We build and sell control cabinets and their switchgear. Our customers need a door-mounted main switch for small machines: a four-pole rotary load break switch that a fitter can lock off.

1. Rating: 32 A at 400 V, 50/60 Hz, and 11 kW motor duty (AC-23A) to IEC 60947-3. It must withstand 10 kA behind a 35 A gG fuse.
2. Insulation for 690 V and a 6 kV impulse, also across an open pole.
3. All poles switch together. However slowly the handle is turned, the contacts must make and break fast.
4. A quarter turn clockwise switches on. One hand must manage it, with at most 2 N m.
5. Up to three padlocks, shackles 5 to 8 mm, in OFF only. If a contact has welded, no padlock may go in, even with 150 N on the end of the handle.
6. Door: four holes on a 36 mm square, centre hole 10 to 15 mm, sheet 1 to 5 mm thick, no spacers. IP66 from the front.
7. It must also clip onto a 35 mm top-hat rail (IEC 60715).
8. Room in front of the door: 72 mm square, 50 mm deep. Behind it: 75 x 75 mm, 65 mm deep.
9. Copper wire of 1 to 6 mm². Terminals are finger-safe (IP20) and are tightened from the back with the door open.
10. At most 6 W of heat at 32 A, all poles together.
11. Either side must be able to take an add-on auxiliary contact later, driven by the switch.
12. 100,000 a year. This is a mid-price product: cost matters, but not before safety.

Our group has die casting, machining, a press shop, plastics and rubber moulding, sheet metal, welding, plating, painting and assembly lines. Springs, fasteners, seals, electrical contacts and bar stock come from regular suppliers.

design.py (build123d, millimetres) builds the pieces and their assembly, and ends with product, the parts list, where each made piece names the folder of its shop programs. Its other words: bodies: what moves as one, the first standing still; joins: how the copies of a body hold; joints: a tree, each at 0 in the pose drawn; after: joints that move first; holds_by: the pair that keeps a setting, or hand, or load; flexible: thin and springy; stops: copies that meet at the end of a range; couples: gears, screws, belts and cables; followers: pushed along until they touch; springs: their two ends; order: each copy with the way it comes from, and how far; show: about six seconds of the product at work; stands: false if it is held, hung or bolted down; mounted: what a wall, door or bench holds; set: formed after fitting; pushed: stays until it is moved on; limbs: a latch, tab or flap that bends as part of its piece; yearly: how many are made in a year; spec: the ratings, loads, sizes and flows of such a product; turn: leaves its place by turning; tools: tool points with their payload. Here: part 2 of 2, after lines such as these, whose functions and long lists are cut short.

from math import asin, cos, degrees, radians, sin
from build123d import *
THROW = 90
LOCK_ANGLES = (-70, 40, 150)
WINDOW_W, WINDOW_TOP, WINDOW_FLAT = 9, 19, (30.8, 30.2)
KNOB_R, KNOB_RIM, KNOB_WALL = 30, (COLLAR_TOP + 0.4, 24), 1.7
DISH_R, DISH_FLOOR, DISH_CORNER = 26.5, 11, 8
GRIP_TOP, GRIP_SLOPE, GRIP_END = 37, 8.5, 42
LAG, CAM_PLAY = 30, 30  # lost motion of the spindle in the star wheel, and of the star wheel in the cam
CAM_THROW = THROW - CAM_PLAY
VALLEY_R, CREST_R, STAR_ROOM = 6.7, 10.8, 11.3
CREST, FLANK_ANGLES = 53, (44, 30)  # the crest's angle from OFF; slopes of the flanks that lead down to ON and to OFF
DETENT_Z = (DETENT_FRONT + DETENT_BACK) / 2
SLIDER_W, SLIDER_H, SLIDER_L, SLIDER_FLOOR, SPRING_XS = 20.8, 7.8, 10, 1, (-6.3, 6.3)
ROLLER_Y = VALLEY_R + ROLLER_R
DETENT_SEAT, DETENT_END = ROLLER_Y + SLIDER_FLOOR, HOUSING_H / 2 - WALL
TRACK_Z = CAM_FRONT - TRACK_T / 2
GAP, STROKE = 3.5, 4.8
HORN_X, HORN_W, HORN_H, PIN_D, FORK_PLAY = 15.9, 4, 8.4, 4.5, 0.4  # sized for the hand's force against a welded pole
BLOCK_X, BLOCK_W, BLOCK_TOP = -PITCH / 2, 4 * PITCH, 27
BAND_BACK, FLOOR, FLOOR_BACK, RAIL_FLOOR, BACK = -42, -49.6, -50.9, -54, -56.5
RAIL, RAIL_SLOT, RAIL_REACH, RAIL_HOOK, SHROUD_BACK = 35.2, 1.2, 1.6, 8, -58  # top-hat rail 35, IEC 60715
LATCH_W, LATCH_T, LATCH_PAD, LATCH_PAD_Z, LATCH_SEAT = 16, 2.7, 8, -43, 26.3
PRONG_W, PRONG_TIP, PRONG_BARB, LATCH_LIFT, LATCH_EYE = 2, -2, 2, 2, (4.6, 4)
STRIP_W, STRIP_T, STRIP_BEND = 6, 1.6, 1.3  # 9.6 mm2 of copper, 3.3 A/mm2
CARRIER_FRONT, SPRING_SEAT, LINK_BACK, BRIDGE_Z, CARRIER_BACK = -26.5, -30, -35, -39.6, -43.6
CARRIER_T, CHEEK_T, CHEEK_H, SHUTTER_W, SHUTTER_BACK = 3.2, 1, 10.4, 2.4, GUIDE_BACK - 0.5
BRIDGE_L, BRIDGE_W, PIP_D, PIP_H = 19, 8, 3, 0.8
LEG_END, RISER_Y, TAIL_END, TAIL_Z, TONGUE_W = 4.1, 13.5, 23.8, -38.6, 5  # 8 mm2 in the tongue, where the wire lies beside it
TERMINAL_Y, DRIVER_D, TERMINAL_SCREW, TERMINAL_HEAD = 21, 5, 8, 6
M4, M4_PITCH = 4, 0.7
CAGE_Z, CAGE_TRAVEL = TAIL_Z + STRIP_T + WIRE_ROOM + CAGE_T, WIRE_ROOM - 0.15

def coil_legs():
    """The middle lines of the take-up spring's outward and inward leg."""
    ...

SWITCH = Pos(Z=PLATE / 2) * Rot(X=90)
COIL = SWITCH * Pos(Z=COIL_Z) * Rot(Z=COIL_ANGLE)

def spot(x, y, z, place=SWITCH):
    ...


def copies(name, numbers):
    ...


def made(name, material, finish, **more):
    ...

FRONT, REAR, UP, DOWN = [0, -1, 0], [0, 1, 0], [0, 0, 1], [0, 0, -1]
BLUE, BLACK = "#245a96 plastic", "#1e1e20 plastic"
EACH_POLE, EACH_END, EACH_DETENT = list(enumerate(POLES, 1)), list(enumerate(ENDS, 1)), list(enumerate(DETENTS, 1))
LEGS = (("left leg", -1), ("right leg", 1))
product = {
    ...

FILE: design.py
    "pieces": {
        **made("Base", "PA6-GF30 V0", BLUE),
        **made("Cover", "PA6-GF30 V0", BLUE),
        **made("Rail latch", "acetal (POM)", "#efe3b0 plastic"),
        **made("Carrier", "PBT-GF30 V0", "#9a9a90 plastic"),
        **made("Bridge", "copper ETP", "silver"),
        **made("Contact spring", "stainless steel 304", "stainless steel"),
        **made("Fixed contact", "copper ETP", "silver"),
        **made("Return spring", "stainless steel 304", "stainless steel"),
        **made("Terminal clamp", "steel DC01", "zinc steel"),
        **made("Cam", "acetal (POM)", "white plastic"),  # tracks, thrust rims, journals and slider channels are greased
        **made("Star wheel", "PA6-GF30", BLACK),
        **made("Spindle", "PBT-GF30", "#9a9a90 plastic"),
        **made("Take-up spring", "spring steel", "steel"),
        **made("Shaft", "free-cutting steel 11SMnPb30", "zinc steel"),
        **made("Detent slider", "PA6", "white plastic"),
        **made("Detent spring", "spring steel", "steel"),
        **made("Drive housing", "PA6-GF30 V0", BLACK),
        **made("Gasket", "foam", "black rubber"),  # closed-cell EPDM
        **made("Front plate", "PC V0", "#d4d4d2 plastic"),
        **made("Knob", "PA6-GF30", BLACK),
        "Contact tip": {"bought": "bimetal contact rivet 4.5 x 1, shank 2 x 2.8, AgNi10 on copper", "material": "copper", "finish": "silver", "set": True},
        "Roller": {"bought": "sintered bronze bush 2 x 5 x 4", "material": "sintered bronze", "finish": "bronze"},
        "Roller axle": {"bought": "needle roller DIN 5402 2 x 7.8, hardened", "material": "bearing steel 100Cr6", "finish": "steel"},
        "Shaft pin": {"bought": "slotted spring pin ISO 8752 2.5 x 12, heavy duty, 4.38 kN", "material": "spring steel", "finish": "steel", "flexible": True},
        "Terminal screw": {"bought": "terminal screw M4 x 8, head 6, cross recess PZ1", "material": "steel", "finish": "zinc steel",
                           "threads": [{"male": True, "d": M4, "pitch": M4_PITCH, "from": [0, 0, 0], "to": [0, 0, -TERMINAL_SCREW]}]},
        "Housing screw": {"bought": "TAPPING 2.9x13"},
        "Mounting screw": {"bought": "TAPPING 2.9x25"},
        "Sealing washer": {"bought": "nylon sealing washer 3 x 5.5 x 0.5", "material": "PA6", "finish": "black plastic"},
        "Knob screw with thread lock": {"bought": "ISO7045 M3x12", "finish": "blackened steel"},
        "Shaft seal": {"bought": "ORING 12x1.5"}},
    "bodies": {
        "frame": ["Base-1"],
        "rotor": ["Knob-1", "Sealing washer-5", "Knob screw with thread lock-1", "Shaft-1", "Shaft pin-1", "Spindle-1"],
        "star wheel": ["Star wheel-1"],
        "cam": ["Cam-1"],
        "carrier": ["Carrier-1"],
        "latch": ["Rail latch-1"],
        **{f"bridge {n}": [f"Bridge-{n}", *copies("Contact tip", (7 + 2 * n, 8 + 2 * n))] for n, _ in EACH_POLE},
        **{f"slider {n}": [f"Detent slider-{n}", f"Roller axle-{n}"] for n, _ in EACH_DETENT},
        **{f"roller {n}": [f"Roller-{n}"] for n, _ in EACH_DETENT},
        **{f"screw {n}": [f"Terminal screw-{n}"] for n, _ in EACH_END},
        **{f"clamp {n}": [f"Terminal clamp-{n}"] for n, _ in EACH_END}},
    "joins": [
        ["Cover-1", "Base-1", "snap"],
        ["Shaft pin-1", "Shaft-1", "press"],
        *[[f"Roller axle-{n}", f"Detent slider-{n}", "press"] for n, _ in EACH_DETENT],
        *[[f"Contact tip-{n}", f"Fixed contact-{n}", "stake"] for n, _ in EACH_END],
        *[[f"Contact tip-{8 + n}", f"Bridge-{(n + 1) // 2}", "stake"] for n, _ in EACH_END]],
    "joints": [
        {"name": "knob", "type": "hinge", "on": "frame", "moves": "rotor", "at": spot(0, 0, 0), "axis": REAR, "range": [0, THROW],
         "holds_by": ["Roller-1", "Star wheel-1"]},
        {"name": "lag", "type": "hinge", "on": "rotor", "moves": "star wheel", "at": spot(0, 0, DETENT_Z), "axis": FRONT, "range": [0, LAG], "after": {"knob": THROW}},
        {"name": "cam", "type": "hinge", "on": "frame", "moves": "cam", "at": spot(0, 0, TRACK_Z), "axis": REAR, "range": [0, CAM_THROW]},
        {"name": "carrier", "type": "slide", "on": "frame", "moves": "carrier", "at": spot(0, 0, SPRING_SEAT), "axis": REAR, "range": [0, STROKE + FORK_PLAY]},
        {"name": "latch", "type": "slide", "on": "frame", "moves": "latch", "at": spot(0, TERMINAL_Y, FLOOR_BACK), "axis": UP, "range": [0, LATCH_LIFT]},
        *[{"name": f"bridge {n}", "type": "slide", "on": "carrier", "moves": f"bridge {n}", "at": spot(x, 0, BRIDGE_Z), "axis": FRONT,
           "range": [0, STROKE - GAP]} for n, x in EACH_POLE],
        *[{"name": f"slider {n}", "type": "slide", "on": "frame", "moves": f"slider {n}", "at": spot(0, 0, DETENT_SEAT, way), "axis": (UP, DOWN)[n - 1],
           "range": [0, CREST_R - VALLEY_R]} for n, way in EACH_DETENT],  # the rounded crest lifts it 0.2 less
        *[{"name": f"roller {n}", "type": "hinge", "on": f"slider {n}", "moves": f"roller {n}", "at": spot(0, 0, ROLLER_Y, way), "axis": REAR} for n, way in EACH_DETENT],
        *[{"name": f"screw {n}", "type": "hinge", "on": "frame", "moves": f"screw {n}", "at": spot(0, TERMINAL_Y, TAIL_Z, end), "axis": FRONT,
           "range": [0, 360 * CAGE_TRAVEL / M4_PITCH]} for n, end in EACH_END],  # when slack it floats 0.4 between tongue and floor
        *[{"name": f"clamp {n}", "type": "slide", "on": "frame", "moves": f"clamp {n}", "at": spot(0, TERMINAL_Y, CAGE_Z, end), "axis": REAR,
           "range": [0, CAGE_TRAVEL]} for n, end in EACH_END]],
    "limbs": [{"name": name, "of": "Rail latch-1", "box": [[min(side, side * LATCH_W), PRONG_TIP - 4, RAIL_FLOOR], [max(side, side * LATCH_W), RAIL / 2 - 2, FLOOR]],
               "at": spot(side * (LATCH_W - PRONG_W) / 2, RAIL / 2 - 2, FLOOR_BACK - LATCH_T / 2), "axis": [0, side, 0], "range": [0, 7]} for name, side in LEGS],
    "stops": [
        *[{"joint": "knob", "at": at, "between": ["Spindle-1", "Drive housing-1"]} for at in (0, THROW)],
        *[{"joint": "lag", "at": at, "between": ["Star wheel-1", "Spindle-1"]} for at in (0, LAG)],
        {"joint": "cam", "at": 0, "between": ["Cam-1", "Drive housing-1"]},
        {"joint": "cam", "at": CAM_THROW, "between": ["Cam-1", "Cover-1"]},
        {"joint": "latch", "at": 0, "between": ["Rail latch-1", "Base-1"]},
        {"joint": "latch", "at": LATCH_LIFT, "between": ["right leg", "Base-1"]}],  # the left leg does the same
    "couples": [{"follows": f"clamp {n}", "drive": f"screw {n}", "ratio": M4_PITCH / 360, "between": [f"Terminal clamp-{n}", f"Terminal screw-{n}"]} for n, _ in EACH_END],
    "followers": [
        {"joint": "cam", "between": ["Cam-1", "Star wheel-1"], "pushed": True},
        {"joint": "carrier", "between": ["Carrier-1", "Cam-1"], "pushed": True},
        *[{"joint": f"bridge {n}", "between": copies("Contact tip", (8 + 2 * n, 2 * n)), "toward": -1} for n, _ in EACH_POLE],
        *[{"joint": f"slider {n}", "between": [f"Roller-{n}", "Star wheel-1"], "toward": -1} for n, _ in EACH_DETENT],
        *[{"joint": name, "between": [name, "Base-1"], "toward": -1} for name, _ in LEGS]],
    "springs": [
        *[{"copy": f"Contact spring-{n}", "from": [f"bridge {n}", spot(x, 0, BRIDGE_Z + STRIP_T)], "to": ["carrier", spot(x, 0, SPRING_SEAT)]} for n, x in EACH_POLE],
        {"copy": "Return spring-1", "from": ["frame", spot(BLOCK_X, 0, FLOOR)], "to": ["carrier", spot(BLOCK_X, 0, SHUTTER_BACK)]},
        {"copy": "Take-up spring-1", "from": ["star wheel", spot(*coil_legs()[0] @ 1, COIL)], "to": ["rotor", spot(*coil_legs()[1] @ 1, COIL)]},
        *[{"copy": f"Detent spring-{2 * n + k}", "from": [f"slider {n}", spot(x, 0, DETENT_SEAT, way)], "to": ["frame", spot(x, 0, DETENT_END, way)]}
          for n, way in EACH_DETENT for k, x in enumerate(SPRING_XS, -1)]],
    "order": [
        {"put": ["Base-1"]},
        {"group": "terminals", "steps": [  # eight separate sets, each built and put in by itself
            {"put": copies("Fixed contact", range(1, 9))},
            {"put": copies("Contact tip", range(1, 9)), "from": FRONT, "travel": 15},
            {"put": copies("Terminal clamp", (1, 3, 5, 7)), "from": UP, "travel": 12},
            {"put": copies("Terminal clamp", (2, 4, 6, 8)), "from": DOWN, "travel": 12},
            {"put": copies("Terminal screw", range(1, 9)), "from": REAR, "travel": 12}]},
        {"put": ["@terminals"], "from": FRONT, "travel": 30},
        {"group": "moving contacts", "steps": [
            {"put": ["Carrier-1"]},
            *[step for n, x in EACH_POLE for step in (
                {"group": f"tipped bridge {n}", "steps": [{"put": [f"Bridge-{n}"]}, {"put": copies("Contact tip", (7 + 2 * n, 8 + 2 * n)), "from": REAR, "travel": 6}]},
                {"put": [f"@tipped bridge {n}"], "turn": {"at": spot(x - STRIP_W / 2 - 0.1, 0, BRIDGE_Z + STRIP_T), "axis": DOWN, "angle": 60},
                 "path": [[0.8, -0.5, 0], [0, 0, BRIDGE_L]]})],
            {"put": copies("Contact spring", range(1, 5)), "from": UP, "travel": 15}]},  # squeezed to pass the pips
        {"put": ["Return spring-1"], "from": FRONT, "travel": 30},
        {"put": ["@moving contacts"], "from": FRONT, "travel": 25},
        {"put": ["Cover-1"], "from": FRONT, "travel": 40},
        {"put": ["Cam-1"], "turn": {"at": spot(0, 0, 0), "axis": FRONT, "angle": 17}, "from": FRONT, "travel": 20},
        {"group": "drive", "steps": [  # built in the open housing, flange down; the detent springs then hold the star wheel in
            {"put": ["Drive housing-1"]},
            *[{"put": [copy], "from": REAR, "travel": 30} for copy in ("Spindle-1", "Star wheel-1")],
            *[step for n, _ in EACH_DETENT for step in (
                {"group": f"detent {n}", "steps": [
                    {"put": [f"Detent slider-{n}"]},
                    {"put": [f"Roller-{n}"], "from": (DOWN, UP)[n - 1], "travel": 8},
                    {"put": [f"Roller axle-{n}"], "from": REAR, "travel": 10},
                    {"put": copies("Detent spring", (2 * n - 1, 2 * n)), "from": (UP, DOWN)[n - 1], "travel": 12}]},
                {"put": [f"@detent {n}"], "from": REAR, "travel": 30})],
            {"put": ["Take-up spring-1"], "from": REAR, "travel": 30}]},
        {"put": ["@drive"], "from": FRONT, "travel": 30},
        {"put": copies("Housing screw", (1, 2)), "from": FRONT, "travel": 25},
        {"put": ["Rail latch-1"], "from": UP, "travel": 40},
        {"put": ["Gasket-1"], "from": FRONT, "travel": 35},
        {"group": "pinned shaft", "steps": [{"put": ["Shaft-1"]}, {"put": ["Shaft pin-1"], "from": UP, "travel": 12}]},
        {"put": ["@pinned shaft"], "from": FRONT, "travel": 20},
        {"put": ["Front plate-1"], "from": FRONT, "travel": 35},
        {"put": copies("Sealing washer", range(1, 5)), "from": FRONT, "travel": 25},
        {"put": copies("Mounting screw", range(1, 5)), "from": FRONT, "travel": 40},
        {"put": ["Shaft seal-1"], "from": FRONT, "travel": 25},
        {"put": ["Knob-1"], "from": FRONT, "travel": 30},
        {"put": ["Sealing washer-5"], "from": FRONT, "travel": 15},
        {"put": ["Knob screw with thread lock-1"], "from": FRONT, "travel": 25}],
    "show": [
        {"move": {"knob": knob, "lag": lag}, "seconds": seconds}
        for knob, lag, seconds in ((LAG, LAG, 0.7), (CREST + LAG, LAG, 1), (CREST + LAG, 0, 0.3), (THROW, 0, 0.3), (THROW, 0, 1),
                                   (THROW / 2, 0, 1.2), (THROW / 2, LAG, 0.3), (LAG, LAG, 0.3), (0, 0, 0.6))],
    "stands": False,
    "mounted": ["Drive housing-1"],
    "spec": {"volts": 690, "amps": 32, "hz": 50, "ka": 10, "bil_kv": 6, "watts_lost": 5, "cooling": "AN", "ip": 66, "grams": 220,
             "mates": [["Base-1", "DIN foot"], ["Drive housing-1", "holes 36"]],
             "swap": {"pull": REAR, "grip": "Base-1", "live": False, "tools": True},
             "work": [{"drive": "knob", "by": "hand", "out": "carrier", "travel": STROKE, "newtons": 45}],
             "loads": [{"joint": "knob", "newton_metres": 4.5},  # 150 N on the grip's end, the actuator test of IEC 60947-3
                       {"on": "Knob-1", "newtons": 150, "way": UP, "at": spot(KNOB_R - 2, -3, GRIP_TOP - 2)},
                       {"on": "Knob-1", "newtons": 165, "way": [-sin(radians(LOCK_ANGLES[0])), 0, cos(radians(LOCK_ANGLES[0]))],  # the same torque on one padlock
                        "at": spot(DISH_R + 0.5, WINDOW_W / 2 - 0.1, WINDOW_TOP - 3, SWITCH * Rot(Z=LOCK_ANGLES[0]))}]}}
